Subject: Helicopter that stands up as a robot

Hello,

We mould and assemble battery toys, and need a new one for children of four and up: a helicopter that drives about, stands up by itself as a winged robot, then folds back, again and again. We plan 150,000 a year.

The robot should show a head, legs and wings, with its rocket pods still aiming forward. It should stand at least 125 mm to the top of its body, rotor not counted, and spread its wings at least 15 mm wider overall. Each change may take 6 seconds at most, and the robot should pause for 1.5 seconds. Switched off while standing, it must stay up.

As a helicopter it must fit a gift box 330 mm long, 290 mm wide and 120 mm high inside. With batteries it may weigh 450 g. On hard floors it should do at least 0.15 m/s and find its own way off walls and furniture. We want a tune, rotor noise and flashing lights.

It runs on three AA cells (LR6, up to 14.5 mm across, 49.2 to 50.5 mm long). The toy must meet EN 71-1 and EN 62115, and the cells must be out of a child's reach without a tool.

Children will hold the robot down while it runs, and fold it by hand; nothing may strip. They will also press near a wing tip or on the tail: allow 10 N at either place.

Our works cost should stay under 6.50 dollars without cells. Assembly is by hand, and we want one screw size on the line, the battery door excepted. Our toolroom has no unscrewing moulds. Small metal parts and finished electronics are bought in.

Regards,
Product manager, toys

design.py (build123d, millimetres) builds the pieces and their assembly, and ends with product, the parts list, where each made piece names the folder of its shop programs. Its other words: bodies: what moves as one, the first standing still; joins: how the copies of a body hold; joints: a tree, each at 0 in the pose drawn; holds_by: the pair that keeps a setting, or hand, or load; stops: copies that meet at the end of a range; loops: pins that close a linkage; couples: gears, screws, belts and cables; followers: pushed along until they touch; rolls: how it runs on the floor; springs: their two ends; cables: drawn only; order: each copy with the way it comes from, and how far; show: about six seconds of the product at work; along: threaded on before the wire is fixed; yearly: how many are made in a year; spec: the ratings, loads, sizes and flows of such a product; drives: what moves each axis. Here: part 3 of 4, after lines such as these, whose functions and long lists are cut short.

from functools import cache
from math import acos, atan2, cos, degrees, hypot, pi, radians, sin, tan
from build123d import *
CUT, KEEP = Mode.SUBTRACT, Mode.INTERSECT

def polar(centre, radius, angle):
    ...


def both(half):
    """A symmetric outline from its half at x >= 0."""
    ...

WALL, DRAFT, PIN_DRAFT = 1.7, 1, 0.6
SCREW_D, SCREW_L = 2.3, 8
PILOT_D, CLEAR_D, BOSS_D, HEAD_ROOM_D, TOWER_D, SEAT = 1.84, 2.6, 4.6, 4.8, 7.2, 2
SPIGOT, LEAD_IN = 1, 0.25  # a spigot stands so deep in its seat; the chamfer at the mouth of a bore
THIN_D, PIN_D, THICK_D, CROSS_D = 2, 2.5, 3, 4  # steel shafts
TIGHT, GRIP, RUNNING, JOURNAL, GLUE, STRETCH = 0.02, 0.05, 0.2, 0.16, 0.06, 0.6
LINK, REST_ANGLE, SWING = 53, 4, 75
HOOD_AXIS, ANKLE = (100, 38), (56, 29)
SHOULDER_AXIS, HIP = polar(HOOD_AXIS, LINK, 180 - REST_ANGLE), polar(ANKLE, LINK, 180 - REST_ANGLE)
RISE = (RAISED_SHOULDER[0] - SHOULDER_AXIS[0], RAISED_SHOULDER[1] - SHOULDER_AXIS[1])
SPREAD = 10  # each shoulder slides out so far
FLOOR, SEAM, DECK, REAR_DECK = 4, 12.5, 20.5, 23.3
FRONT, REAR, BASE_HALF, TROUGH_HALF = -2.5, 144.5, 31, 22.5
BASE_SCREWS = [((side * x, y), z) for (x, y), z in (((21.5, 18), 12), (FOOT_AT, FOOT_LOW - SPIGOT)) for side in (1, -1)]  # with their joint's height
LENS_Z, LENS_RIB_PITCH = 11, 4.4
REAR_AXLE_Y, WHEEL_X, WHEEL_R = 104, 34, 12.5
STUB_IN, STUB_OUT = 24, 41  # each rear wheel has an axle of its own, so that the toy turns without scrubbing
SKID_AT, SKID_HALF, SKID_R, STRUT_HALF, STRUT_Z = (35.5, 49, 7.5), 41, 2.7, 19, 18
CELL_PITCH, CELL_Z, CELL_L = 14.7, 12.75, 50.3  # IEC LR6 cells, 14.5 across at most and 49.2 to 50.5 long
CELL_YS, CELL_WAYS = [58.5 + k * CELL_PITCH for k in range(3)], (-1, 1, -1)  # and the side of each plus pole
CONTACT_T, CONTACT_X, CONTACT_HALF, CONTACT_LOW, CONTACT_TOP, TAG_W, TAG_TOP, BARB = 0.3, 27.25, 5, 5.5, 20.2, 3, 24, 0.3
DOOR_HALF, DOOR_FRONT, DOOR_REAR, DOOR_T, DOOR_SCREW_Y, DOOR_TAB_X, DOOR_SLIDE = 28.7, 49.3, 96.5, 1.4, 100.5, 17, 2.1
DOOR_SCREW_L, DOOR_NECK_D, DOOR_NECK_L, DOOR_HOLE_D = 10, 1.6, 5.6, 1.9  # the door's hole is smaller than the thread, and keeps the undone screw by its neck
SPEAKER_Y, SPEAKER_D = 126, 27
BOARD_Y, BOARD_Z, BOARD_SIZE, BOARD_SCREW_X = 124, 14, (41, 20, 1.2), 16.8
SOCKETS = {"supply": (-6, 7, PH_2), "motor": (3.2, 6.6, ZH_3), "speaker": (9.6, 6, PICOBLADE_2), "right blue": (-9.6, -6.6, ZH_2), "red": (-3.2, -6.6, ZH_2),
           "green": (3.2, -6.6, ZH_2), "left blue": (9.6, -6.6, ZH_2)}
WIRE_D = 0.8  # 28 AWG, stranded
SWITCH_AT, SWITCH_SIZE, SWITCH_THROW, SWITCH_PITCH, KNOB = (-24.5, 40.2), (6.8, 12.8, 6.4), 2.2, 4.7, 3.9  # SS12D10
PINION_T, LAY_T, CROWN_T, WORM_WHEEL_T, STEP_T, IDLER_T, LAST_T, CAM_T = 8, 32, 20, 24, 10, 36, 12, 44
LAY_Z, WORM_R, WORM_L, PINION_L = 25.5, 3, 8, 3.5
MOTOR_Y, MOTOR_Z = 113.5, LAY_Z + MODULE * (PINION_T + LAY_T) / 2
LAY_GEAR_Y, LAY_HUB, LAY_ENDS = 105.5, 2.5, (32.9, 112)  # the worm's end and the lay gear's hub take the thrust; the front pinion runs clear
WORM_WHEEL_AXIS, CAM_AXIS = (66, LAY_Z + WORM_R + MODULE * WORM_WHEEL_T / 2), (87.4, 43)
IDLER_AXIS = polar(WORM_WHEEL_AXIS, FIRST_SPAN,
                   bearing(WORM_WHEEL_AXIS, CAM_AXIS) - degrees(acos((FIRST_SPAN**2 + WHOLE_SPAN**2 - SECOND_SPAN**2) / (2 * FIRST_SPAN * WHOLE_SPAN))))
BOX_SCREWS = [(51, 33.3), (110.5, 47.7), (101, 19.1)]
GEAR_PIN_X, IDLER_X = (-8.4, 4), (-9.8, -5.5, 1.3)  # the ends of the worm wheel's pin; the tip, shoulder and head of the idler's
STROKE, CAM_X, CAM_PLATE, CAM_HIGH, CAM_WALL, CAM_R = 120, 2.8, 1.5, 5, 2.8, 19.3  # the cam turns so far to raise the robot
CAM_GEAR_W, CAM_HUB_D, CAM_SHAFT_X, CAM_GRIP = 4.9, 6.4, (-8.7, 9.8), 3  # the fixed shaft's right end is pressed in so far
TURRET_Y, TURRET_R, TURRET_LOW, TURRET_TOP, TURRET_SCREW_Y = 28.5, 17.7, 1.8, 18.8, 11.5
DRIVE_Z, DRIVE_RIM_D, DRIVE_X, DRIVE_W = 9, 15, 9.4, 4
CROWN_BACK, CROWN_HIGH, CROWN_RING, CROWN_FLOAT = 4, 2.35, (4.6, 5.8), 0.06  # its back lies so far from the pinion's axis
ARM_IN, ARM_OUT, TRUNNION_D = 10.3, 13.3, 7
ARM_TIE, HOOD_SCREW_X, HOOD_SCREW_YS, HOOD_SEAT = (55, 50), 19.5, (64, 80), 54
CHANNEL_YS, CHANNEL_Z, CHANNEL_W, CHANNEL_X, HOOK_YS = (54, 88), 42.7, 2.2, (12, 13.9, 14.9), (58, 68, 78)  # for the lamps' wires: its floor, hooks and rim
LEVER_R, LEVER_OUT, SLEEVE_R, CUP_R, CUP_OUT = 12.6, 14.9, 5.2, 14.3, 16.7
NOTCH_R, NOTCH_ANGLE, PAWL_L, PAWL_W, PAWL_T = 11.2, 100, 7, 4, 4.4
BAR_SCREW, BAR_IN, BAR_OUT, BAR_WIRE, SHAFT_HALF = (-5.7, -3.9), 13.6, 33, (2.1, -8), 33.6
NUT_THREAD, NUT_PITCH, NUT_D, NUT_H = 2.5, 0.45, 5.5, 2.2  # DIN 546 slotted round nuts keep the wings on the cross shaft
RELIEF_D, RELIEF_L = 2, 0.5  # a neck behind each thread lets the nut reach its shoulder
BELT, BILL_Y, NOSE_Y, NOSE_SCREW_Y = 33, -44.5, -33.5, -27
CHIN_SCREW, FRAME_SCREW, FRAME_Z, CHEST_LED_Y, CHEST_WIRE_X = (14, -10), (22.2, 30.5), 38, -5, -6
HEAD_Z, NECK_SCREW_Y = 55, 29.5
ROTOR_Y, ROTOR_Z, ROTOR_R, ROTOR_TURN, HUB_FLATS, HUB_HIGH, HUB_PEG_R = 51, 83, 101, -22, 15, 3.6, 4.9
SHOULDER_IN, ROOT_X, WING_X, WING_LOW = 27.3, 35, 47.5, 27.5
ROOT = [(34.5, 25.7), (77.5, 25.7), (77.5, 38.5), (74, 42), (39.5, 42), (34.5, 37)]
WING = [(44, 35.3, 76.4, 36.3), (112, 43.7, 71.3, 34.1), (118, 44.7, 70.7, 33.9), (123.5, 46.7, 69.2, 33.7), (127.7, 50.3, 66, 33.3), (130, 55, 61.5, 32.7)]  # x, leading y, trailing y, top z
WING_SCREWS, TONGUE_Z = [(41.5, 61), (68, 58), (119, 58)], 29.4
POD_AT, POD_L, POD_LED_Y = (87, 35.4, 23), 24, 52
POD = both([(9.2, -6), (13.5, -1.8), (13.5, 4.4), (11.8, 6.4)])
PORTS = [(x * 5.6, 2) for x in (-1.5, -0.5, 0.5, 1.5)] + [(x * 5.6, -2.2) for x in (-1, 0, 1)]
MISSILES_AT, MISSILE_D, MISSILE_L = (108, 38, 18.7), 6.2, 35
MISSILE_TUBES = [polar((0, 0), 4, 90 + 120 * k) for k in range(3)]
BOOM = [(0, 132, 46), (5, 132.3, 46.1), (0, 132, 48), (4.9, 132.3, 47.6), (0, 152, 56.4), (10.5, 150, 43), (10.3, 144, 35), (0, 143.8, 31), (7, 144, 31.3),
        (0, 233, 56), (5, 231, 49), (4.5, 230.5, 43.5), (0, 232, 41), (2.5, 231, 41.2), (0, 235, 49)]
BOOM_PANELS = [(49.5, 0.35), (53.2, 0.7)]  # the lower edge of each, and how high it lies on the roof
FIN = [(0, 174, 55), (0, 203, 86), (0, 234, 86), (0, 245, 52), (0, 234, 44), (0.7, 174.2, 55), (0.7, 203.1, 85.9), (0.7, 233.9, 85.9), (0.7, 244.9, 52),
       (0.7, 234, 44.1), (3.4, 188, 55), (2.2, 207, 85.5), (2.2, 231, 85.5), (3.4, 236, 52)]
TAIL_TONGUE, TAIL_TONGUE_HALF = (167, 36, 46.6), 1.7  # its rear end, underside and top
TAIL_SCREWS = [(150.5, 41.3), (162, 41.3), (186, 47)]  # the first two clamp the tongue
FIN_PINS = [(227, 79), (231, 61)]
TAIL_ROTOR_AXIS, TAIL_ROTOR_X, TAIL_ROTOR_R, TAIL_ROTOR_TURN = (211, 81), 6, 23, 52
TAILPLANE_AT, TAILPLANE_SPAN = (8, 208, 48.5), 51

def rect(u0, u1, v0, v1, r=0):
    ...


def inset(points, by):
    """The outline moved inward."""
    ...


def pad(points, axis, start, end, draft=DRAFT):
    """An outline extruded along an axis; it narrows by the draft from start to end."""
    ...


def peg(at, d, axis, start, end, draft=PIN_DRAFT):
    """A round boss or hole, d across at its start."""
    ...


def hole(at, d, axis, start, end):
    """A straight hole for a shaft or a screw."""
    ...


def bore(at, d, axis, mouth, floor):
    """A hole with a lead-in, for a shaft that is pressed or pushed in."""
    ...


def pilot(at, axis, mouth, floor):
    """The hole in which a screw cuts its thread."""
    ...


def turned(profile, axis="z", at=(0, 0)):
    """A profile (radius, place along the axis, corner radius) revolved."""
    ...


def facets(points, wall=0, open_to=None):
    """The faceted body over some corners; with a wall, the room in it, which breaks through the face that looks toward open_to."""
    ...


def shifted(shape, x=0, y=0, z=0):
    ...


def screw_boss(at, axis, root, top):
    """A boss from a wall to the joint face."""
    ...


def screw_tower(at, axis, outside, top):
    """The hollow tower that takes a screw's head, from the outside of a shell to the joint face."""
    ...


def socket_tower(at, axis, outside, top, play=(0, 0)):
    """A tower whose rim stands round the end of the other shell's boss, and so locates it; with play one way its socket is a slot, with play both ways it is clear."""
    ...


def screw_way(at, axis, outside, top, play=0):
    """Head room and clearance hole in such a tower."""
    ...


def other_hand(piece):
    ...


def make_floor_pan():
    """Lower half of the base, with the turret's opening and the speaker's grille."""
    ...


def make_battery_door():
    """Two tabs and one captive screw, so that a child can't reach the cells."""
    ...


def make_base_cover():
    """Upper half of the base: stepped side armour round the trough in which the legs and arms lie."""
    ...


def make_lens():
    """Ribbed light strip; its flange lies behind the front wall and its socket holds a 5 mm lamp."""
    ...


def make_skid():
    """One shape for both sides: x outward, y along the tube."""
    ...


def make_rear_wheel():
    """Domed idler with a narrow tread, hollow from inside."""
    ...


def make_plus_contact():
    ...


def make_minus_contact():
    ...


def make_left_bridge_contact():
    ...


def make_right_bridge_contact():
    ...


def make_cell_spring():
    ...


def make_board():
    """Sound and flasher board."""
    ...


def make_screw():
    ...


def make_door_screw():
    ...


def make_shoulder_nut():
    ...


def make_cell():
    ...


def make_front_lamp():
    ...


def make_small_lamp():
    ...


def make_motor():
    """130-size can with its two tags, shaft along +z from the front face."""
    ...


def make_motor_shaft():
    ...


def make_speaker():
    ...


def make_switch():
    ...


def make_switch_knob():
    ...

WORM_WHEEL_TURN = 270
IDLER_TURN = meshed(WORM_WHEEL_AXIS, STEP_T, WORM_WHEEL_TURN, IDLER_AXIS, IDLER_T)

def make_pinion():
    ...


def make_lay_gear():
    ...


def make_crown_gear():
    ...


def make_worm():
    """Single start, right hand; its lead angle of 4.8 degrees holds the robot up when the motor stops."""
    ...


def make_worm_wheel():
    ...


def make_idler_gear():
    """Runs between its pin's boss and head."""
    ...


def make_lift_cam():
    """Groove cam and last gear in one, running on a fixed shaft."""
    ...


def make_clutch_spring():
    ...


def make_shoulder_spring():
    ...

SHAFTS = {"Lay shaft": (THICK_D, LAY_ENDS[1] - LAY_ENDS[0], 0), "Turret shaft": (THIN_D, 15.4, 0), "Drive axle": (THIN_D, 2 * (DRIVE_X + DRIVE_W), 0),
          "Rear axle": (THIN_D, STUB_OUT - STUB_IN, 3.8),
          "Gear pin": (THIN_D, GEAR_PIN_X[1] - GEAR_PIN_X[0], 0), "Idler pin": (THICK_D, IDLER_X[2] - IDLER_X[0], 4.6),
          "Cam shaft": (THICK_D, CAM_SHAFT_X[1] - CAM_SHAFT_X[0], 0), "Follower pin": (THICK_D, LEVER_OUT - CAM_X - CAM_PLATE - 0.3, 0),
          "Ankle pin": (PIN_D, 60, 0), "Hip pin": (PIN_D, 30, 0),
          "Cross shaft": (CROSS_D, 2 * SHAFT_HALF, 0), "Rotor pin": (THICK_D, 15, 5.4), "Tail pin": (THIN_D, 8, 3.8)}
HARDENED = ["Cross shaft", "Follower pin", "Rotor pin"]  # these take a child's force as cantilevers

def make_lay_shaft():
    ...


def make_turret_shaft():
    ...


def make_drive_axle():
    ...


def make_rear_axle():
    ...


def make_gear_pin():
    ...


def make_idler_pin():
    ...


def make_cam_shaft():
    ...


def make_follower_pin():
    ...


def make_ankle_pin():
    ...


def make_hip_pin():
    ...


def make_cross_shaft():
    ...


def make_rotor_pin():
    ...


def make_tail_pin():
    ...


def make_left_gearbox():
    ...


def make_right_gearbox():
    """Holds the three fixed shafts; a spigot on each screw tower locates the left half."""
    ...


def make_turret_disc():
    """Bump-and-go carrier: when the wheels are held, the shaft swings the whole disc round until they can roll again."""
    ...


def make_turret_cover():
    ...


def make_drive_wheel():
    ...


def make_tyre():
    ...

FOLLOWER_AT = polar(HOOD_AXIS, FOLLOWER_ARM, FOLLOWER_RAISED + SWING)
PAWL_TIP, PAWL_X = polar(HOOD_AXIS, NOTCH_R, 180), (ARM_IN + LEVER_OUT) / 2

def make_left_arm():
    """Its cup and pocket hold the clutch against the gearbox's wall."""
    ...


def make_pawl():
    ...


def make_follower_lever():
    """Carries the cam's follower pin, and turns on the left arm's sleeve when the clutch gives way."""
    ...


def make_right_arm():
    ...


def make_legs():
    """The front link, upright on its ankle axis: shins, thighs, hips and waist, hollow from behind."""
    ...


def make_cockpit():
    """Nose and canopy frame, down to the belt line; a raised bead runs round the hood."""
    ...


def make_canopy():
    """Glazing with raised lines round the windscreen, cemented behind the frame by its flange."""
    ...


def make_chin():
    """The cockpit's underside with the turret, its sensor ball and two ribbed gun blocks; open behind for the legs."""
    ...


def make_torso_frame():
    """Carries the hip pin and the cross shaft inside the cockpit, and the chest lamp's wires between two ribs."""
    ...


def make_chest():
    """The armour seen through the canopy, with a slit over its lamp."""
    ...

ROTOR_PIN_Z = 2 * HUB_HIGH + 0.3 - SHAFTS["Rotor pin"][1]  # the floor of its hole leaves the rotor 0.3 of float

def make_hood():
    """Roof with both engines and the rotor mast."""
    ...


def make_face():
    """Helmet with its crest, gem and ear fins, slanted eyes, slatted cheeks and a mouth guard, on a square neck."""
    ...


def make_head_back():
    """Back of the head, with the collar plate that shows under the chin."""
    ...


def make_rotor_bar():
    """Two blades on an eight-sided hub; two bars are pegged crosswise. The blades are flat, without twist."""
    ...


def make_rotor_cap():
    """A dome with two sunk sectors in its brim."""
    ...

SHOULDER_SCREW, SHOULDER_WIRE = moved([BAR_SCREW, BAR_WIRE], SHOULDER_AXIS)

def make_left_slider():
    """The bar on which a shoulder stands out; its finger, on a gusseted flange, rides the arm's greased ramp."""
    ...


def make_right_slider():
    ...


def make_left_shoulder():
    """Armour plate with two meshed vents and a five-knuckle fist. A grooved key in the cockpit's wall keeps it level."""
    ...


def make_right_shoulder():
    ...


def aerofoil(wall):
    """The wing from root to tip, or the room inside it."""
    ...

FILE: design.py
def root_block(wall):
    corners_at = lambda x, points: [(x, y, max(z, WING_LOW)) for y, z in points]
    upright = [(y + (0.3 if y < 50 else -0.3) * (z > 30), z) for y, z in ROOT]
    return facets([(x + (z - WING_LOW) / 80, y, z) for x, y, z in corners_at(ROOT_X + 0.1, upright)] + corners_at(WING_X - 3.5,
        upright) + [(WING_X, y, WING_LOW) for y in (35, 77)] + [(WING_X - 0.3, y, z) for y, z in ((35.5, 35.5), (39.5, 38.5), (74, 38.5), (76.5, 36.5))], wall,
                  (0, 0, -1))


@cache
def make_left_wing():
    """Top shell with its root block, a raised panel and a sunk flap."""
    skin = aerofoil(0)
    with BuildPart() as wing:
        add([skin, root_block(0)])
        add([shifted(skin, z=0.5) & pad([(WING_X - 1, 43.5), (55.5, 45.5), (56.5, 61), (WING_X - 1, 63)], "z", 33, 40, 2)])
        add(pad([(62, 77), (62, 64.5), (76, 64.5), (81, 61.5), (115, 60), (122.5, 70), (122.5, 77)], "z", 40, 31, 2) - shifted(skin, y=0.4, z=-0.45), mode=CUT)
        add([aerofoil(WALL), root_block(WALL), pad(inset([(y, z - 4 * (z < 30)) for y, z in ROOT], WALL + 0.3), "x", ROOT_X, ROOT_X + 3, 0)], mode=CUT)
        add([screw_boss(WING_SCREWS[0], "z", 41, TONGUE_Z + 2.1), screw_boss(WING_SCREWS[1], "z", 34.6, WING_LOW), screw_boss(WING_SCREWS[2], "z", 33, WING_LOW)])
        add([pilot(at, "z", mouth, top) for at, mouth, top in zip(WING_SCREWS, (TONGUE_Z + 2.1, WING_LOW, WING_LOW), (39, 34.5, 32.7))], mode=CUT)
    return wing.part


def make_right_wing():
    return other_hand(make_left_wing())


WING_PLATE = WING_LOW - 1.3
WING_BASE_RIBS = [(54.8, 106), (61.3, 75.4)]  # y, and x of the outer end
WING_SEATS = (TONGUE_Z - 1.25, WING_PLATE - 0.3, WING_PLATE - 2.05)  # where the three screw heads bear

@cache
def make_left_wing_base():
    """Closes the wing from below, and the pod from behind; two lips inside the wing's edges locate it, and two ribs stiffen it."""
    plan = [(ROOT_X + 0.1, 34.5), (WING_X, 35), (WING_X + 0.1, 35.8), *[(x, front + 0.1) for x, front, _, _ in WING[1:]],
            *[(x, back - 0.1) for x, _, back, _ in WING[:0:-1]], (WING_X, 77), (ROOT_X + 0.1, 77.5)]
    x, y, z = POD_AT
    fairing = [(x + side * u, y + POD_L + 0.1 + v, w) for side in (1, -1)
               for u, v, w in ((13, 0, WING_PLATE), (12.8, 0.1, z - 1.6), (8.9, 0.2, z - 5.7), (11, 9, WING_PLATE), (8, 3, z - 5))]
    taper = (WING_X + 2 - WING[0][0]) / (WING[1][0] - WING[0][0])
    lips = [(WING[0][k] + (WING[1][k] - WING[0][k]) * taper + way * (WALL + 0.2), WING[1][k] + way * (WALL + 0.2), way * 1.2) for k, way in ((1, 1), (2, -1))]
    with BuildPart() as base:
        add([pad(plan, "z", WING_LOW, WING_PLATE, 0), facets(fairing), screw_tower(WING_SCREWS[0], "z", WING_LOW - 0.2, TONGUE_Z),
             *[peg(at, 5.6, "z", WING_PLATE + 0.2, seat, 3) for at, seat in zip(WING_SCREWS[1:], WING_SEATS[1:])],
             pad(rect(MISSILES_AT[0] - 2.6, MISSILES_AT[0] + 2.6, 48.5, 65.5), "z", WING_LOW - 0.2, WING_LOW + 1.8),
             *[pad([(WING_X + 2, root), (WING[1][0], tip), (WING[1][0], tip + inward), (WING_X + 2, root + inward)], "z", WING_LOW - 0.2, WING_LOW + 2.8, 2)
               for root, tip, inward in lips],
             *[pad(rect(WING_X + 2, end, v - 0.65, v + 0.65), "z", WING_LOW - 0.2, WING_LOW + 2.8) for v, end in WING_BASE_RIBS]])
        add([facets([(u, v, w + 1.4 * (w == WING_PLATE)) for u, v, w in fairing], WALL, (0, 0, 1)),
             peg(WING_SCREWS[0], HEAD_ROOM_D, "z", WING_SEATS[0], WING_PLATE, -PIN_DRAFT), *[hole(at, CLEAR_D, "z", 20, 30) for at in WING_SCREWS],
             hole((x, POD_LED_Y), 3 + GLUE, "z", 20, 30), pad(rect(MISSILES_AT[0] - 1.05, MISSILES_AT[0] + 1.05, 49.9, 64.1), "z", 25, 31, 0)], mode=CUT)
    return base.part


def make_right_wing_base():
    return other_hand(make_left_wing_base())


def make_pod():
    """Seven-port rocket pod, y from its face; open above, where the wing closes it."""
    top = WING_PLATE - POD_AT[2]
    with BuildPart() as pod:
        add([pad(POD, "y", 3.2, 0, 3), pad(both([(8.9, -5.8), (13.2, -1.7), (13.2, top)]), "y", 3.2, POD_L, PIN_DRAFT)])
        add([pad(both([(8.3, -4.5), (11.6, -1.2), (11.6, 3.6), (10.8, 4.5)]), "y", 0, 0.9, 5),
             pad(both([(8.2, -4.3), (11.7, -1), (11.7, top + 0.5)]), "y", POD_L, 3.2, PIN_DRAFT)], mode=CUT)
        add([peg(at, 4, "y", 1, 0.3, 10) for at in PORTS])
        add([hole(at, 2.4, "y", 0, 4) for at in PORTS], mode=CUT)
    return pod.part


def make_missiles():
    """Three missiles on a pylon, y from their tips; cored from behind."""
    r, nose, top = MISSILE_D / 2, 7, WING_LOW + 1.6 - MISSILES_AT[2]
    fin = pad([(MISSILE_L - 9, 2.6), (MISSILE_L, 2.6), (MISSILE_L, 5.4), (MISSILE_L - 3, 5.3)], "x", -1, 1, 0) & pad(rect(-0.6, 0.6, 0, 7), "y", MISSILE_L,
        MISSILE_L - 10, PIN_DRAFT)
    with BuildPart() as missiles:
        add([turned([(0, 0), (1.5, 0.5, 1.6), (r - 0.25, 3.5, 5), (r - 0.15, nose), (r + 0.1, nose + 0.1), (r + 0.36, MISSILE_L), (0, MISSILE_L)], "y", at)
             for at in MISSILE_TUBES])
        add([peg((0, 0), 6.6, "y", MISSILE_L, nose + 1), pad(rect(-1.08, 1.08, 5.6, top), "y", 26, 12, PIN_DRAFT)])
        add([fin.rotate(Axis.Y, turn).moved(Location((at[0], 0, at[1]))) for at, turns in zip(MISSILE_TUBES[1:], ((-45, -135), (45, 135))) for turn in turns])
        add([peg(at, 4.4, "y", MISSILE_L, 4.5) for at in MISSILE_TUBES], mode=CUT)
    return missiles.part


# ---------------------------------------------------------------- tail


@cache
def tail_half():
    """Boom and fin, split on the centre plane. The boom's sharp ridge and 52 degree roof turn a rotor blade aside as the hood rises;
    its panels lap like shingles, so that the blade meets no edge."""
    x, y, z = TAILPLANE_AT
    base = pad([(120, 20), (REAR - 0.05, 20), (REAR - 0.55, 46.8), (120, 46.8)], "x", -1, 20, -PIN_DRAFT)
    with BuildPart() as tail:
        add([facets(BOOM), facets(FIN), pad(rect(y - 14, y + 14, z - 3.4, z + 3.4, 3), "x", 3, x, 5),
             *[shifted(facets(BOOM), z=high) & pad(rect(120, 231, low, 60), "x", 0, 12) for low, high in BOOM_PANELS],
             shifted(facets(FIN), x=0.3) & pad([(222, 83), (232, 83), (240, 57), (224, 57)], "x", 1, 5, 5),
             shifted(facets(BOOM), x=0.5) & pad([(172, 42), (181, 42.6), (181, 44), (172, 43.4)], "x", 5, 12, 5)])
        add([facets(BOOM, WALL, (-1, 0, 0)), facets(FIN, 1.2, (-1, 0, 0)), base, pad(rect(y - 8.03, y + 8.03, z - 1.03, z + 1.03), "x", x, 0, -PIN_DRAFT)], mode=CUT)
        add(pad(rect(REAR - 1, REAR + 0.5, 20, TAIL_TONGUE[2]), "x", 0, TAIL_TONGUE_HALF + 0.3, 0), mode=CUT)
    return tail.part


TAIL_JOINTS = (-TAIL_TONGUE_HALF, -TAIL_TONGUE_HALF, -SPIGOT)  # x of each screw's joint face
TAIL_PIN_X = TAIL_ROTOR_X + 3.3 - SHAFTS["Tail pin"][1]  # the floor of its hole leaves the rotor 0.5 of float


def fin_posts():
    return [peg(at, 4, "x", 0, 4, -PIN_DRAFT) & facets(FIN) for at in FIN_PINS]


def make_left_tail():
    """Its two front bosses pass through the base's tongue, and their shoulders bear on it; two pins stand in the right half's fin."""
    with BuildPart() as tail:
        add([tail_half(), peg(TAIL_ROTOR_AXIS, 5.6, "x", 0, TAIL_ROTOR_X - 0.2, 2), screw_boss(TAIL_SCREWS[2], "x", 11, TAIL_JOINTS[2]) & (facets(BOOM) + facets(BOOM).mirror(Plane.YZ)),
             *fin_posts(), *[peg(at, THIN_D, "x", 0, -SPIGOT - 0.1, 2) for at in FIN_PINS]])
        for at in TAIL_SCREWS[:2]:
            add([peg(at, 6.2, "x", TAIL_TONGUE_HALF, 11, -PIN_DRAFT) & facets(BOOM), screw_boss(at, "x", TAIL_TONGUE_HALF, 0.15 - TAIL_TONGUE_HALF)])
        add([*[pilot(at, "x", x, x + 7.2) for at, x in zip(TAIL_SCREWS, TAIL_JOINTS)], bore(TAIL_ROTOR_AXIS, THIN_D - TIGHT, "x", TAIL_ROTOR_X - 0.2, TAIL_PIN_X)], mode=CUT)
    return tail.part


def make_right_tail():
    with BuildPart() as tail:
        towers = [*[screw_tower(at, "x", -11, TAIL_JOINTS[0]) for at in TAIL_SCREWS[:2]], socket_tower(TAIL_SCREWS[2], "x", -11, TAIL_JOINTS[2])]
        add([*[part.mirror(Plane.YZ) for part in (tail_half(), *fin_posts())], *[tower & facets(BOOM).mirror(Plane.YZ) for tower in towers]])
        add([*[way for at, x in zip(TAIL_SCREWS, TAIL_JOINTS) for way in screw_way(at, "x", -12, x)],
             *[peg(at, THIN_D + GLUE, "x", 0, -SPIGOT - 0.2, 2) for at in FIN_PINS]], mode=CUT)
    return tail.part


def make_tailplane():
    """One shape for both sides, x from its root, with a panel line and a ribbed end plate."""
    span = TAILPLANE_SPAN
    wing = facets([(x, y, way * z) for way in (1, -1)
                   for x, y, z in ((0, -12, 0.7), (0, -8, 2.1), (0, 12, 1.2), (span, -4, 0.7), (span, -1.5, 1.6), (span, 11, 1))])
    with BuildPart() as plane:
        add(wing)
        add([pad(rect(17, 17.8, -13, 13), "z", way * 3, way * 0.45, 2) - shifted(wing, z=-way * 0.25) for way in (1, -1)], mode=CUT)
        add(facets([(span + side * t, y, way * z) for side in (1, -1) for way in (1, -1)
                    for t, y, z in ((1.6, -7, 0), (1.6, 13, 0), (0.7, 3, 18), (0.7, 11.5, 18))]))
        add(facets([(span + t, y, way * z) for way in (1, -1) for high, ys, z in ((2.2, (3, 7), 0), (1.5, (5.5, 8), 13)) for t in (0, high) for y in ys]))
        add(pad(rect(-4, 0.5, -8, 8), "z", -1, 1, 0))
    return plane.part


def make_tail_rotor():
    blade = pad([(2, -1.2), (11, -1.2), (13, -2.6), (TAIL_ROTOR_R - 2, -2.6), (TAIL_ROTOR_R, 2.4, 0.6), (13, 2), (11, 1.2), (2, 1.2)], "z", 0.9, 2.2, 0)
    with BuildPart() as rotor:
        add([peg((0, 0), 6.5, "z", 0, 3, 2), *[blade.rotate(Axis.Z, 90 * k) for k in range(4)]])
        add(hole((0, 0), THIN_D + RUNNING, "z", 0, 3), mode=CUT)
    return rotor.part


# ---------------------------------------------------------------- places


def along_x(x, at, turn=0, way=1):
    return Location(Plane((x, *at), x_dir=(0, *polar((0, 0), 1, turn)), z_dir=(way, 0, 0)))


def along_y(y, at, turn=0, way=1):
    return Location(Plane((at[0], y, at[1]), x_dir=(sin(radians(turn)), 0, cos(radians(turn))), z_dir=(0, way, 0)))


def from_below(at, z):
    return Location((*at, z), (180, 0, 0))


HOOD = Pos(0, *HOOD_AXIS) * Rot(-SWING, 0, 0) * Pos(0, -HOOD_AXIS[0], -HOOD_AXIS[1])
COCKPIT = Pos(0, *RISE)
LEFT, RIGHT = COCKPIT * Pos(SPREAD, 0, 0), COCKPIT * Pos(-SPREAD, 0, 0)
SIDES = ((1, LEFT), (-1, RIGHT))
TURRET = Pos(0, TURRET_Y, 0)
ROTOR = HOOD * Pos(0, ROTOR_Y, ROTOR_Z) * Rot(0, 0, ROTOR_TURN)
TURRET_PINION_Z = 15.4 - PINION_L

if __name__ == "__main__":
    screw, cell, pinion, crown, shoulder_nut, small_lamp = make_screw(), make_cell(), make_pinion(), make_crown_gear(), make_shoulder_nut(), make_small_lamp()
    skid, rear_wheel, cell_spring, drive_wheel, tyre = make_skid(), make_rear_wheel(), make_cell_spring(), make_drive_wheel(), make_tyre()
    rotor_bar, shoulder_spring, pod, missiles, tailplane = make_rotor_bar(), make_shoulder_spring(), make_pod(), make_missiles(), make_tailplane()
    rear_axle = make_rear_axle()
    assembly = Compound(children=[
        Pos() * make_floor_pan(),  # Floor pan-1
        Pos() * make_base_cover(),  # Base cover-1
        Pos() * make_battery_door(),  # Battery door-1
        Pos() * make_lens(),  # Lens-1
        along_y(7.8, (0, LENS_Z), 90, -1) * make_front_lamp(),  # Green lamp-1
        *[Pos(side * SKID_AT[0], *SKID_AT[1:]) * Rot(0, 0, 90 - 90 * side) * skid for side in (1, -1)],  # Skid
        *[along_x(side * STUB_OUT, (REAR_AXLE_Y, SEAM), 0, -side) * rear_axle for side in (1, -1)],  # Rear axle
        *[along_x(side * WHEEL_X, (REAR_AXLE_Y, SEAM), 0, side) * rear_wheel for side in (1, -1)],  # Rear wheel
        *[along_x(way * (CONTACT_X - CELL_L), (y, CELL_Z), 0, way) * cell for y, way in zip(CELL_YS, CELL_WAYS)],  # Cell
        *[along_x(-way * CONTACT_X, (y, CELL_Z), 0, way) * cell_spring for y, way in zip(CELL_YS, CELL_WAYS)],  # Cell spring
        Pos(-CONTACT_X, CELL_YS[0], 0) * Rot(0, 0, 90) * make_plus_contact(),  # Plus contact-1
        Pos(CONTACT_X, CELL_YS[2], 0) * Rot(0, 0, -90) * make_minus_contact(),  # Minus contact-1
        Pos(CONTACT_X, CELL_YS[0] + CELL_PITCH / 2, 0) * Rot(0, 0, -90) * make_left_bridge_contact(),  # Left bridge contact-1
        Pos(-CONTACT_X, CELL_YS[1] + CELL_PITCH / 2, 0) * Rot(0, 0, 90) * make_right_bridge_contact(),  # Right bridge contact-1
        Pos(*SWITCH_AT, FLOOR + WALL) * make_switch(),  # Switch-1
        Pos(SWITCH_AT[0], SWITCH_AT[1] - SWITCH_THROW / 2, FLOOR + WALL) * make_switch_knob(),  # Switch knob-1
        Pos(0, SPEAKER_Y, FLOOR + WALL) * make_speaker(),  # Speaker-1
        Pos(0, BOARD_Y, BOARD_Z) * make_board(),  # Board-1
        Pos() * make_left_gearbox(),  # Left gearbox-1
        Pos() * make_right_gearbox(),  # Right gearbox-1
        along_y(MOTOR_Y, (0, MOTOR_Z), 0, -1) * make_motor(),  # Motor-1
        along_y(MOTOR_Y, (0, MOTOR_Z), 0, -1) * make_motor_shaft(),  # Motor shaft-1
        along_y(LAY_GEAR_Y - 0.3, (0, MOTOR_Z)) * pinion,  # Pinion-1
        along_y(LAY_ENDS[0], (0, LAY_Z)) * pinion,  # Pinion-2
        TURRET * Pos(0, 0, TURRET_PINION_Z) * pinion,  # Pinion-3
        along_y(LAY_ENDS[0], (0, LAY_Z)) * make_lay_shaft(),  # Lay shaft-1
        along_y(LAY_GEAR_Y, (0, LAY_Z), 180 / LAY_T) * make_lay_gear(),  # Lay gear-1
        along_y(WORM_WHEEL_AXIS[0], (0, LAY_Z)) * make_worm(),  # Worm-1
        along_x(0, WORM_WHEEL_AXIS, WORM_WHEEL_TURN) * make_worm_wheel(),  # Worm wheel-1
        along_x(0, IDLER_AXIS, IDLER_TURN) * make_idler_gear(),  # Idler gear-1
        along_x(GEAR_PIN_X[0], WORM_WHEEL_AXIS) * make_gear_pin(),  # Gear pin-1
        along_x(IDLER_X[0], IDLER_AXIS) * make_idler_pin(),  # Idler pin-1
        along_x(CAM_X, CAM_AXIS) * make_lift_cam(),  # Lift cam-1
        along_x(CAM_SHAFT_X[0], CAM_AXIS) * make_cam_shaft(),  # Cam shaft-1
        TURRET * Pos(0, 0, TURRET_PINION_Z) * make_turret_shaft(),  # Turret shaft-1
        TURRET * Pos(0, 0, LAY_Z - CROWN_BACK) * Rot(0, 0, 180 / CROWN_T) * crown,  # Crown gear-1
        along_x(CROWN_BACK, (TURRET_Y, DRIVE_Z), 180 / CROWN_T, -1) * crown,  # Crown gear-2
        TURRET * make_turret_disc(),  # Turret disc-1
        TURRET * make_turret_cover(),  # Turret cover-1
        along_x(DRIVE_X + DRIVE_W, (TURRET_Y, DRIVE_Z), 0, -1) * make_drive_axle(),  # Drive axle-1
        *[along_x(side * DRIVE_X, (TURRET_Y, DRIVE_Z), 0, side) * drive_wheel for side in (1, -1)],  # Drive wheel
        *[along_x(side * DRIVE_X, (TURRET_Y, DRIVE_Z), 0, side) * tyre for side in (1, -1)],  # Tyre
        HOOD * make_left_arm(),  # Left arm-1
        HOOD * make_right_arm(),  # Right arm-1
        HOOD * make_follower_lever(),  # Follower lever-1
        HOOD * along_x(LEVER_OUT, FOLLOWER_AT, 0, -1) * make_follower_pin(),  # Follower pin-1
        HOOD * along_x(PAWL_X, PAWL_TIP, 180) * make_pawl(),  # Pawl-1
        HOOD * along_y(PAWL_TIP[0] - PAWL_L, (PAWL_X, PAWL_TIP[1]), 0, -1) * make_clutch_spring(),  # Clutch spring-1
        HOOD * make_hood(),  # Hood-1
        HOOD * make_face(),  # Face-1
        HOOD * make_head_back(),  # Head back-1
        ROTOR * Pos(0, 0, ROTOR_PIN_Z) * make_rotor_pin(),  # Rotor pin-1
        ROTOR * rotor_bar,  # Rotor bar-1
        ROTOR * Pos(0, 0, HUB_HIGH) * Rot(0, 0, 90) * rotor_bar,  # Rotor bar-2
        ROTOR * Pos(0, 0, 2 * HUB_HIGH) * make_rotor_cap(),  # Rotor cap-1
        Pos(0, *ANKLE) * Rot(90 - REST_ANGLE - SWING, 0, 0) * make_legs(),  # Legs-1
        along_x(-SHAFTS["Ankle pin"][1] / 2, ANKLE) * make_ankle_pin(),  # Ankle pin-1
        COCKPIT * make_cockpit(),  # Cockpit-1
        COCKPIT * make_canopy(),  # Canopy-1
        COCKPIT * make_chin(),  # Chin-1
        COCKPIT * make_torso_frame(),  # Torso frame-1
        COCKPIT * make_chest(),  # Chest-1
        COCKPIT * Pos(0, CHEST_LED_Y, FRAME_Z - 1) * small_lamp,  # Red lamp-1
        COCKPIT * along_x(-SHAFTS["Hip pin"][1] / 2, HIP) * make_hip_pin(),  # Hip pin-1
        COCKPIT * along_x(-SHAFT_HALF, SHOULDER_AXIS) * make_cross_shaft(),  # Cross shaft-1
        *[COCKPIT * along_x(side * (SHAFT_HALF - NUT_H), SHOULDER_AXIS, 0, side) * shoulder_nut for side in (1, -1)],  # Shoulder nut
        *[COCKPIT * along_x(side * (SHAFT_HALF - NUT_H), SHOULDER_AXIS, 0, -side) * shoulder_spring for side in (1, -1)],  # Shoulder spring
        LEFT * make_left_slider(),  # Left slider-1
        RIGHT * make_right_slider(),  # Right slider-1
        LEFT * make_left_shoulder(),  # Left shoulder-1
        RIGHT * make_right_shoulder(),  # Right shoulder-1
        LEFT * make_left_wing(),  # Left wing-1
        RIGHT * make_right_wing(),  # Right wing-1
        LEFT * make_left_wing_base(),  # Left wing base-1
        RIGHT * make_right_wing_base(),  # Right wing base-1
        *[place * Pos(side * POD_AT[0], *POD_AT[1:]) * pod for side, place in SIDES],  # Pod
        *[place * from_below((side * POD_AT[0], POD_LED_Y), WING_LOW + 1) * small_lamp for side, place in SIDES],  # Blue lamp
        *[place * Pos(side * MISSILES_AT[0], *MISSILES_AT[1:]) * missiles for side, place in SIDES],  # Missiles
        Pos() * make_left_tail(),  # Left tail-1
        Pos() * make_right_tail(),  # Right tail-1
        *[Pos(side * TAILPLANE_AT[0], *TAILPLANE_AT[1:]) * Rot(0, 90 - 90 * side, 0) * tailplane for side in (1, -1)],  # Tailplane
        along_x(TAIL_ROTOR_X, TAIL_ROTOR_AXIS, TAIL_ROTOR_TURN) * make_tail_rotor(),  # Tail rotor-1
        along_x(TAIL_PIN_X, TAIL_ROTOR_AXIS) * make_tail_pin(),  # Tail pin-1
        *[from_below(at, z - SEAT) * screw for at, z in BASE_SCREWS],  # Base screw
        from_below((0, DOOR_SCREW_Y), FLOOR) * make_door_screw(),  # Door screw-1
        *[Pos(side * BOARD_SCREW_X, BOARD_Y, BOARD_Z + BOARD_SIZE[2]) * screw for side in (1, -1)],  # Board screw
        *[along_x(-SEAT, at, 0, -1) * screw for at in BOX_SCREWS],  # Gearbox screw
        *[TURRET * from_below((0, side * (TURRET_SCREW_Y - 0.5)), DRIVE_Z - SEAT) * screw for side in (1, -1)],  # Turret screw
        HOOD * along_x(-SEAT, ARM_TIE, 0, -1) * screw,  # Arm screw-1
        *[HOOD * from_below((side * HOOD_SCREW_X, y), HOOD_SEAT - SEAT - 0.08) * screw for y in HOOD_SCREW_YS for side in (1, -1)],  # Hood screw
        HOOD * from_below((0, NECK_SCREW_Y), HEAD_Z - 1.2) * screw,  # Neck screw-1
        *[COCKPIT * from_below((side * FRAME_SCREW[0], FRAME_SCREW[1]), FRAME_Z) * screw for side in (1, -1)],  # Frame screw
        *[COCKPIT * from_below(at, z - SEAT) * screw for at, z in (((0, NOSE_SCREW_Y), BELT), (CHIN_SCREW, BELT - 1), ((-CHIN_SCREW[0], CHIN_SCREW[1]), BELT - 1))],  # Chin screw
        *[place * along_x(side * ROOT_X, SHOULDER_SCREW, 0, side) * screw for side, place in SIDES],  # Shoulder screw
        *[place * from_below((side * x, y), seat) * screw for side, place in SIDES for (x, y), seat in zip(WING_SCREWS, WING_SEATS)],  # Wing screw
        *[along_x(x - SEAT, at, 0, -1) * screw for at, x in zip(TAIL_SCREWS, TAIL_JOINTS)],  # Tail screw
    ])


# ---------------------------------------------------------------- product

GREY, DARK, SILVER, WHITE = "#525a66 plastic", "#33373e plastic", "#a4aab2 plastic", "#ebe8dc plastic"
MADE = {
    ("ABS", GREY): ["Skid", "Rear wheel", "Hood", "Rotor bar", "Rotor cap", "Cockpit", "Chin", "Left shoulder", "Right shoulder", "Left wing", "Right wing",
                    "Left wing base",
                    "Right wing base", "Pod", "Left tail", "Right tail", "Tailplane"],
    ("ABS", DARK): ["Floor pan", "Base cover", "Battery door", "Left gearbox", "Right gearbox", "Turret disc", "Turret cover", "Drive wheel",
                    "Head back", "Torso frame", "Left slider", "Right slider"],
    ("ABS", SILVER): ["Face", "Legs", "Chest"],
    ("ABS", "#c9a43a plastic"): ["Missiles"],
    ("ABS", "clear"): ["Canopy"],
    ("PS", "clear"): ["Lens"],
    ("PP", GREY): ["Tail rotor"],
    ("TPE", "black rubber"): ["Tyre"],
    ("acetal (POM)", WHITE): ["Pinion", "Lay gear", "Crown gear", "Worm", "Worm wheel", "Idler gear", "Lift cam", "Follower lever"],
    ("PA6", WHITE): ["Pawl"],
    ("acetal (POM)", DARK): ["Left arm", "Right arm"],
    ("cold-heading steel C10C", "nickel"): [name for name in SHAFTS if name not in HARDENED],
    ("bolt steel 23MnB4", "nickel"): HARDENED,
    ("spring steel", "steel"): ["Clutch spring", "Shoulder spring"],
    ("spring steel", "nickel"): ["Cell spring"],
    ("steel DC01", "nickel"): ["Plus contact", "Minus contact", "Left bridge contact", "Right bridge contact"],
    ("FR4", "green"): ["Board"],
}
SCREWS = {"Base": 4, "Board": 2, "Gearbox": 3, "Turret": 2, "Arm": 1, "Hood": 4, "Neck": 1, "Frame": 2, "Chin": 3, "Shoulder": 2, "Wing": 6, "Tail": 3}
PIECES = {name: {"folder": name.lower().replace(" ", "_"), "material": material, "finish": finish} for (material, finish), names in MADE.items() for name in names}
PIECES |= {f"{name} screw": {"bought": f"TAPPING {SCREW_D}x{SCREW_L}"} for name in SCREWS}
MOTOR = "brushed motor 130, 4.5 V 0.4 A 8000 rpm, knurled shaft, with PTC thermal cut-out"
PIECES |= {
    "Door screw": {"bought": f"captive pan-head tapping screw {SCREW_D}x{DOOR_SCREW_L}, necked", "material": "steel", "finish": "zinc steel", "grams": 0.35,
                   "threads": [{"male": True, "d": SCREW_D, "pitch": -1, "from": [0, 0, -DOOR_NECK_L], "to": [0, 0, -DOOR_SCREW_L]}]},
    "Shoulder nut": {"bought": f"slotted round nut DIN 546 M{NUT_THREAD}, with locking patch", "material": "steel", "finish": "zinc steel", "grams": 0.3,
                     "threads": [{"male": False, "d": NUT_THREAD, "pitch": NUT_PITCH, "from": [0, 0, 0], "to": [0, 0, NUT_H]}]},
    "Cell": {"bought": "CELL AA", "grams": 23},
    "Green lamp": {"bought": "LED 5", "finish": "#30e860 plastic"},
    "Red lamp": {"bought": "LED 3", "finish": "#e03028 plastic"},
    "Blue lamp": {"bought": "LED 3", "finish": "#3050f0 plastic"},
    "Motor": {"bought": MOTOR, "material": "steel", "finish": "zinc steel", "grams": 16},
    "Motor shaft": {"bought": MOTOR, "material": "steel", "finish": "steel", "grams": 0.9},
    "Switch": {"bought": "slide switch SS12D10, 30 V 2 A", "material": "steel", "finish": "nickel", "grams": 1.3},
    "Switch knob": {"bought": "slide switch SS12D10, 30 V 2 A", "material": "PA6", "finish": "black plastic", "grams": 0.2},
    "Speaker": {"bought": "speaker 27 mm, 16 ohm 0.5 W", "material": "steel", "finish": "zinc steel", "grams": 6},
}
PIECES["Cross shaft"]["threads"] = [{"male": True, "d": NUT_THREAD, "pitch": NUT_PITCH, "from": [0, 0, z], "to": [0, 0, z + NUT_H - RELIEF_L]}
                                    for z in (0, 2 * SHAFT_HALF - NUT_H + RELIEF_L)]


def copies(name, *numbers):
    return [f"{name}-{n}" for n in numbers]


def ones(*names):
    return [f"{name}-1" for name in names]


def screws(name):
    return copies(f"{name} screw", *range(1, SCREWS[name] + 1))


def wing_copies(hand, n):
    return [*ones(f"{hand} slider", f"{hand} shoulder", f"{hand} wing", f"{hand} wing base"), f"Pod-{n}", f"Blue lamp-{n}", f"Missiles-{n}", f"Shoulder screw-{n}",
            *screws("Wing")[3 * n - 3:3 * n]]


def point(place, x, y, z):
    return [round(v, 3) for v in (place * Pos(x, y, z)).position]


def way(place, x, y, z):
    return [round(v, 5) for v in (place * Pos(x, y, z)).position - place.position]


def hinge(name, on, at, axis, **more):
    return {"name": name, "type": "hinge", "on": on, "moves": name, "at": list(at), "axis": axis, **more}


def put(what, towards=None, travel=20):
    return {"put": ones(what) if isinstance(what, str) else what, **({"from": towards, "travel": travel} if towards else {})}


def group(name, *steps):
    return {"group": name, "steps": list(steps)}


X, Y, Z, NEG_X, NEG_Y, NEG_Z = [1, 0, 0], [0, 1, 0], [0, 0, 1], [-1, 0, 0], [0, -1, 0], [0, 0, -1]
OVER_HOOD, UNDER_HOOD = way(HOOD, *Z), way(HOOD, *NEG_Z)
HANDS = (("Left", 1, X), ("Right", 2, NEG_X))
SPRUNG = ("Left bridge contact", "Right bridge contact", "Minus contact")  # they carry the cells' springs

# Gears, cam, clutch, ramps and slides are greased as they go in. Each lamp comes on a lead with a plug, which is passed through the shoulder,
# pressed into the arm's channel and dropped through the deck. The floor pan goes on last, with the board, and all leads are plugged in as it is offered up.
ORDER = [
    put("Base cover"), group("lens", put("Lens"), put("Green lamp", Y)), put(["@lens"], NEG_Z),
    group("turret shaft", put("Turret shaft"), put(["Pinion-3"], NEG_Z)),
    group("drive axle", put("Drive axle"), put(["Crown gear-2"], X), put("Drive wheel", X), put(["Drive wheel-2"], NEG_X), put("Tyre", X), put(["Tyre-2"], NEG_X)),
    group("turret", put("Turret cover"), put(["@turret shaft"], NEG_Z, 25), put("Crown gear", Z), put(["@drive axle"], NEG_Z), put("Turret disc", NEG_Z),
          put(screws("Turret"), NEG_Z)),
    group("lay shaft", put("Lay shaft"), put("Worm", NEG_Y, 45), put(["Pinion-2"], NEG_Y), put("Lay gear", Y)),
    group("idler", put("Idler pin"), put("Idler gear", NEG_X)),
    group("motor", put(ones("Motor", "Motor shaft")), put("Pinion", NEG_Y)),

    group("train", put(["@turret"]), put(["@lay shaft"], Z), put(["@motor"], Z)),
    group("gearbox", put("Right gearbox"), put(ones("Gear pin", "Cam shaft"), X), put(["@idler"], X), put(["@train"], X, 30), put("Worm wheel", X),
          put("Lift cam", X, 25), put("Left gearbox", X, 25), put(screws("Gearbox"), NEG_X)),
    put(["@gearbox"], NEG_Z, 65), put("Left tail", X), put("Right tail", NEG_X), put(screws("Tail"), NEG_X),
    group("lever", put("Follower lever"), put("Follower pin", NEG_X)),
    group("left arm", put("Left arm"), put(["@lever"], NEG_X), put("Pawl", NEG_X), put("Clutch spring", NEG_X)),
    {"put": ["@left arm"], "path": [[5.6, 0, 0], [0, 0, 50]]}, {"put": ["Right arm-1"], "path": [[-4, 0, 0], [0, 0, 50]]}, put("Arm screw", NEG_X),
    group("hood", put("Hood"), put("Head back", UNDER_HOOD, 30), put("Face", UNDER_HOOD, 30), put("Neck screw", UNDER_HOOD), put("Rotor bar", OVER_HOOD),
          put(["Rotor bar-2"], OVER_HOOD), put("Rotor pin", OVER_HOOD), put("Rotor cap", OVER_HOOD)),
    put(["@hood"], way(HOOD, 0, *polar((0, 0), 1, 95)), 40), put(screws("Hood"), UNDER_HOOD),
    put("Legs", Z, 60), put("Ankle pin", X, 70),
    group("cockpit", put("Cockpit"), put("Canopy", NEG_Z, 40), group("torso", put("Torso frame"), put("Red lamp", NEG_Z), put("Chest", Z)),
          put(["@torso"], NEG_Z, 35), put(screws("Frame"), NEG_Z), put("Chin", NEG_Z), put(screws("Chin"), NEG_Z)),
    put(["@cockpit"], NEG_Y, 60), put("Hip pin", X, 50), put("Cross shaft", X, 75),
    *[step for hand, n, out in HANDS for step in (
        put(f"{hand} slider", out, 30), put([f"Shoulder spring-{n}"], out, 30), put([f"Shoulder nut-{n}"], out), put(f"{hand} shoulder", out, 25),
            put([f"Shoulder screw-{n}"], out),
        group(f"{hand} wing", put(f"{hand} wing base"), put([f"Blue lamp-{n}"], Z), put([f"Pod-{n}"], NEG_Z), put([f"Missiles-{n}"], NEG_Z), put(f"{hand} wing", Z),
              put(screws("Wing")[3 * n - 2:3 * n], NEG_Z)),
        put([f"@{hand} wing"], out, 28), put([f"Wing screw-{3 * n - 2}"], NEG_Z))],
    put("Tailplane", X), put(["Tailplane-2"], NEG_X), put("Tail rotor", X), put("Tail pin", X),
    *[group(name, put(name), put([f"Cell spring-{n}"], [way, 0, 0])) for n, (name, way) in enumerate(zip(SPRUNG, CELL_WAYS), 1)],
    *[group(f"{hand} wheel", put([f"Rear axle-{n}"]), put([f"Rear wheel-{n}"], out)) for hand, n, out in HANDS],
    group("pan", put("Floor pan"), put("Plus contact", NEG_Z, 25), *[put([f"@{name}"], NEG_Z, 25) for name in SPRUNG],
          put(ones("Switch", "Switch knob"), Z), put("Speaker", Z), put("Board", Z), put(screws("Board"), Z),
          *[put([f"@{hand} wheel"], Z, 15) for hand, _, _ in HANDS]),
    put(["@pan"], NEG_Z, 30), put(screws("Base"), NEG_Z), put("Skid", X), put(["Skid-2"], NEG_X),
    put(copies("Cell", 1, 2, 3), NEG_Z),
    {"put": ["Battery door-1"], "path": [[0, DOOR_SLIDE, 0], [0, 0, -10]]}, put("Door screw", NEG_Z),
]

PRESSED = [("Motor shaft-1", "Pinion-1"), ("Lay shaft-1", "Pinion-2"), ("Lay shaft-1", "Lay gear-1"), ("Lay shaft-1", "Worm-1"), ("Turret shaft-1", "Pinion-3"),
           ("Turret shaft-1", "Crown gear-1"), ("Drive axle-1", "Crown gear-2"),
           *[(pin, "Right gearbox-1") for pin in ones("Gear pin", "Idler pin", "Cam shaft")], ("Follower pin-1", "Follower lever-1"), ("Rotor pin-1", "Hood-1"),
           ("Ankle pin-1", "Left gearbox-1"), ("Hip pin-1", "Torso frame-1"), ("Cross shaft-1", "Torso frame-1"), ("Tail pin-1", "Left tail-1"),
           *[fit for _, n, _ in HANDS for fit in (("Drive axle-1", f"Drive wheel-{n}"), (f"Drive wheel-{n}", f"Tyre-{n}"), (f"Rear axle-{n}", f"Rear wheel-{n}"))]]
CRIMPED = [(f"{name}-1", f"Cell spring-{n}") for n, name in enumerate(SPRUNG, 1)]
SNAPPED = [(f"{name} contact-1", "Floor pan-1") for name in ("Plus", "Minus", "Left bridge", "Right bridge")]
GLUED = [("Speaker-1", "Floor pan-1"), ("Switch-1", "Floor pan-1"), ("Green lamp-1", "Lens-1"), ("Red lamp-1", "Torso frame-1"), ("Canopy-1", "Cockpit-1"),
         ("Chest-1", "Torso frame-1"), ("Rotor bar-1", "Rotor bar-2"), ("Rotor bar-2", "Rotor cap-1"), ("Left tail-1", "Right tail-1"),
         *[seam for hand, n, _ in HANDS for seam in ((f"Skid-{n}", "Base cover-1"), (f"Blue lamp-{n}", f"{hand} wing base-1"), (f"Pod-{n}", f"{hand} wing base-1"),
                                                     (f"Missiles-{n}", f"{hand} wing base-1"), (f"Tailplane-{n}", f"{hand} tail-1"))]]


def on(body, *points, side=1):
    """Stations of a wire on a body, sized as in the helicopter."""
    place = {"base": Pos(), "hood": HOOD, "cockpit": COCKPIT, "left wing": LEFT, "right wing": RIGHT}[body]
    return [(body, (place * Pos(side * x, y, z)).position) for x, y, z in points]


def wire(colour, *stations):
    spots = [at for _, at in stations]
    ahead = [(b - a).normalized() for a, b in zip(spots, spots[1:])]
    ways = [(a + b).normalized() for a, b in zip([ahead[0], *ahead], [*ahead, ahead[-1]])]
    return {"d": WIRE_D, "finish": f"{colour} rubber", "through": [[body, [round(v, 2) for v in at], [round(v, 3) for v in to]]
                                                                   for (body, at), to in zip(stations, ways)]}


def pole(socket, number):
    """The way up from a socket's first or second wired contact."""
    x, y, (apart, high) = SOCKETS[socket]
    return on("base", *[(x + (number - 1.5) * apart, BOARD_Y + y, BOARD_Z + BOARD_SIZE[2] + high + up) for up in (0, 2.6)])


def lamp_pair(socket, run, body, leads):
    """Both wires of a lamp, side by side along one run."""
    wires = []
    for number, colour, lead in zip((1, 2), ("black", "yellow"), leads):
        beside, stations = Vector(1, 0, 0), []
        for (_, before), (owner, at), (_, after) in zip([run[0], *run], run, [*run[1:], run[-1]]):
            along = (after - before).normalized()
            beside = (beside - along * beside.dot(along)).normalized()
            stations.append((owner, at + beside * ((number - 1.5) * (WIRE_D + 0.05))))
        wires.append(wire(colour, *pole(socket, number), *stations, *on(body, lead)))
    return wires


def up_the_arm(side, lane):
    """Through the deck beside the motor, across the hood's pivot, where it needs no slack, and along the arm's channel under its hooks."""
    over, x, z = (CUP_OUT if side > 0 else ARM_OUT + 1) + 1, sum(CHANNEL_X[:2]) / 2, CHANNEL_Z + lane - 0.5
    return on("base", (6.5 + 5 * lane, 118 - lane, 24), (12.3, 116.5, 25 + 1.2 * lane), (over - 0.6, 112.5, 26 + 1.2 * lane), (over, 108, 29 + 1.2 * lane), side=side) + on(
        "hood", (over, 92, z - 0.8), (over - 0.2, 86, z), (x + 0.6, 81.5, z), *[(x, y, z) for y in HOOK_YS[::-1]], (x + 0.6, CHANNEL_YS[0] + 1, z),
        (CHANNEL_X[2] + 1.2, CHANNEL_YS[0] - 1.2 + 1.4 * lane, z - 0.6), side=side)


TAG_X, TAG_Z, SWITCH_PIN_Z = CONTACT_X + CONTACT_T / 2, TAG_TOP - 0.6, FLOOR + WALL + SWITCH_SIZE[2] + 4
BESIDE_BAY = [(25.8, 42.5, 18.6), (25.7, 48, 22.6), (25.7, 55, 23), (25.7, 75, 23), (25.7, 96, 23), (25.7, 116.5, 23.2), (23, 122, 23.6)]
TO_SWITCH = [(-TAG_X, CELL_YS[0], TAG_Z), (-27.6, 54, 23.4), (-27.6, 48.6, 22.8), (-27, 46.4, 19.2), (SWITCH_AT[0], SWITCH_AT[1] + SWITCH_PITCH, SWITCH_PIN_Z)]
TO_MINUS = [(-3.5, 127.8, 25.4), (8, 125.5, 25.2), (22, 122, 25), (26, 116, 25), (26.2, 96, 24.6), (TAG_X, CELL_YS[2], TAG_Z)]
TO_MOTOR = [(5.5, 133, 25), (11.5, 135, 26), (13.4, 137, 31), (12, MOTOR_Y + 23.7, MOTOR_Z)]
TO_LENS = [(5, 120.5, 22.6), (14, 122.5, 22.8), *BESIDE_BAY[::-1], (22.5, 33, 17.4), (16.5, 21, 17.4), (10, 12.5, 17.2), (3, 10.4, 15.6)]
CHEST_SLACK = [(-11.9, 42.8, 35.8), (-7, 43.8, 36.5), (-3.5, 43, 36.7), (-3, 40.2, 36.7), (-5.9, 37.6, 37)]  # a bow under the frame pays out as the hood sinks
TO_CHEST = [*CHEST_SLACK, *[(CHEST_WIRE_X, y, FRAME_Z - 0.8) for y in (35, 20, 4)], (-2, 0, 36.2)]
TO_POD = [(22, 51, 35.4), *[(x, *SHOULDER_WIRE) for x in (SHOULDER_IN, ROOT_X + 1)], (44, 48.6, 33), (54, 49.5, 31.3), (74, 48.8, 31), (83, 48.6, 31)]
LEADS = (-1.2, 1.2)  # a lamp's two legs
CABLES = [
    wire("red", *on("base", *TO_SWITCH)),
    wire("red", *pole("supply", 1), *on("base", (13, 128, 25.2), *BESIDE_BAY[::-1], side=-1), *on("base", (*SWITCH_AT, SWITCH_PIN_Z))),
    wire("black", *pole("supply", 2), *on("base", *TO_MINUS)),
    wire("red", *pole("motor", 1), *on("base", *TO_MOTOR, side=-1)),
    wire("black", *pole("motor", 2), *on("base", *TO_MOTOR)),
    *lamp_pair("green", on("base", *TO_LENS), "base", [(-x, 10.4, LENS_Z) for x in LEADS]),
    *lamp_pair("red", up_the_arm(-1, 0) + on("hood", (-15.2, 52, 36.4)) + on("cockpit", *TO_CHEST), "cockpit", [(x, CHEST_LED_Y, FRAME_Z - 3.5) for x in LEADS]),
]
for number, x in ((1, -2.5), (2, 2.5)):
    round_the_board = [(x / 4 + 6.5, 134.8, 23.8), (x / 2 + 4.5, 138.6, 20), (x, 137.2, 13), (x, SPEAKER_Y + 10.5, FLOOR + WALL + 3.4)]
    CABLES.append(wire("white", *pole("speaker", number), *on("base", *round_the_board)))
for hand, side in (("left", 1), ("right", -1)):
    legs = [(side * POD_AT[0] + x, POD_LED_Y, WING_LOW + 3.8) for x in LEADS]
    CABLES += lamp_pair(f"{hand} blue", up_the_arm(side, 1) + on(f"{hand} wing", *TO_POD, side=side), f"{hand} wing", legs)

LOWERED = -STROKE * CAM_T / LAST_T * IDLER_T / STEP_T * WORM_WHEEL_T * LAY_T / PINION_T  # degrees of the motor, at the start of the stroke up
STRAIGHT_ON = LOWERED * PINION_T / LAY_T * PINION_T / CROWN_T  # the turret's shaft turns so far in it meanwhile

product = {
    "name": "Self-transforming helicopter robot toy",
    "yearly": 150000,
    "pieces": PIECES,
    "bodies": {
        "base": ["Floor pan-1"],
        "switch": ["Switch knob-1"],
        "motor": ones("Motor shaft", "Pinion"),
        "lay shaft": [*ones("Lay shaft", "Lay gear", "Worm"), "Pinion-2"],
        "worm wheel": ["Worm wheel-1"],
        "idler": ["Idler gear-1"],
        "lift cam": ["Lift cam-1"],
        "turret shaft": [*ones("Turret shaft", "Crown gear"), "Pinion-3"],
        "turret": [*ones("Turret disc", "Turret cover"), *screws("Turret")],
        "drive wheels": ["Drive axle-1", "Crown gear-2", *copies("Drive wheel", 1, 2), *copies("Tyre", 1, 2)],
        "left wheel": ["Rear axle-1", "Rear wheel-1"],
        "right wheel": ["Rear axle-2", "Rear wheel-2"],
        # Lever and pawl count with the hood, though they give way when a child holds or folds the robot
        "hood": [*ones("Left arm", "Right arm", "Follower lever", "Follower pin", "Pawl", "Clutch spring", "Hood", "Face", "Head back", "Rotor pin", "Arm screw",
                       "Neck screw"), *screws("Hood")],
        "rotor": [*copies("Rotor bar", 1, 2), "Rotor cap-1"],
        "legs": ["Legs-1"],
        "cockpit": [*ones("Cockpit", "Canopy", "Chin", "Torso frame", "Chest", "Red lamp", "Hip pin", "Cross shaft"), *copies("Shoulder nut", 1, 2),
                    *copies("Shoulder spring", 1, 2), *screws("Frame"), *screws("Chin")],
        "left wing": wing_copies("Left", 1),
        "right wing": wing_copies("Right", 2),
        "tail rotor": ["Tail rotor-1"],
    },
    "joins": [[*both_copies, kind] for kind, pairs in (("press", PRESSED), ("crimp", CRIMPED), ("snap", SNAPPED), ("glue", GLUED)) for both_copies in pairs],
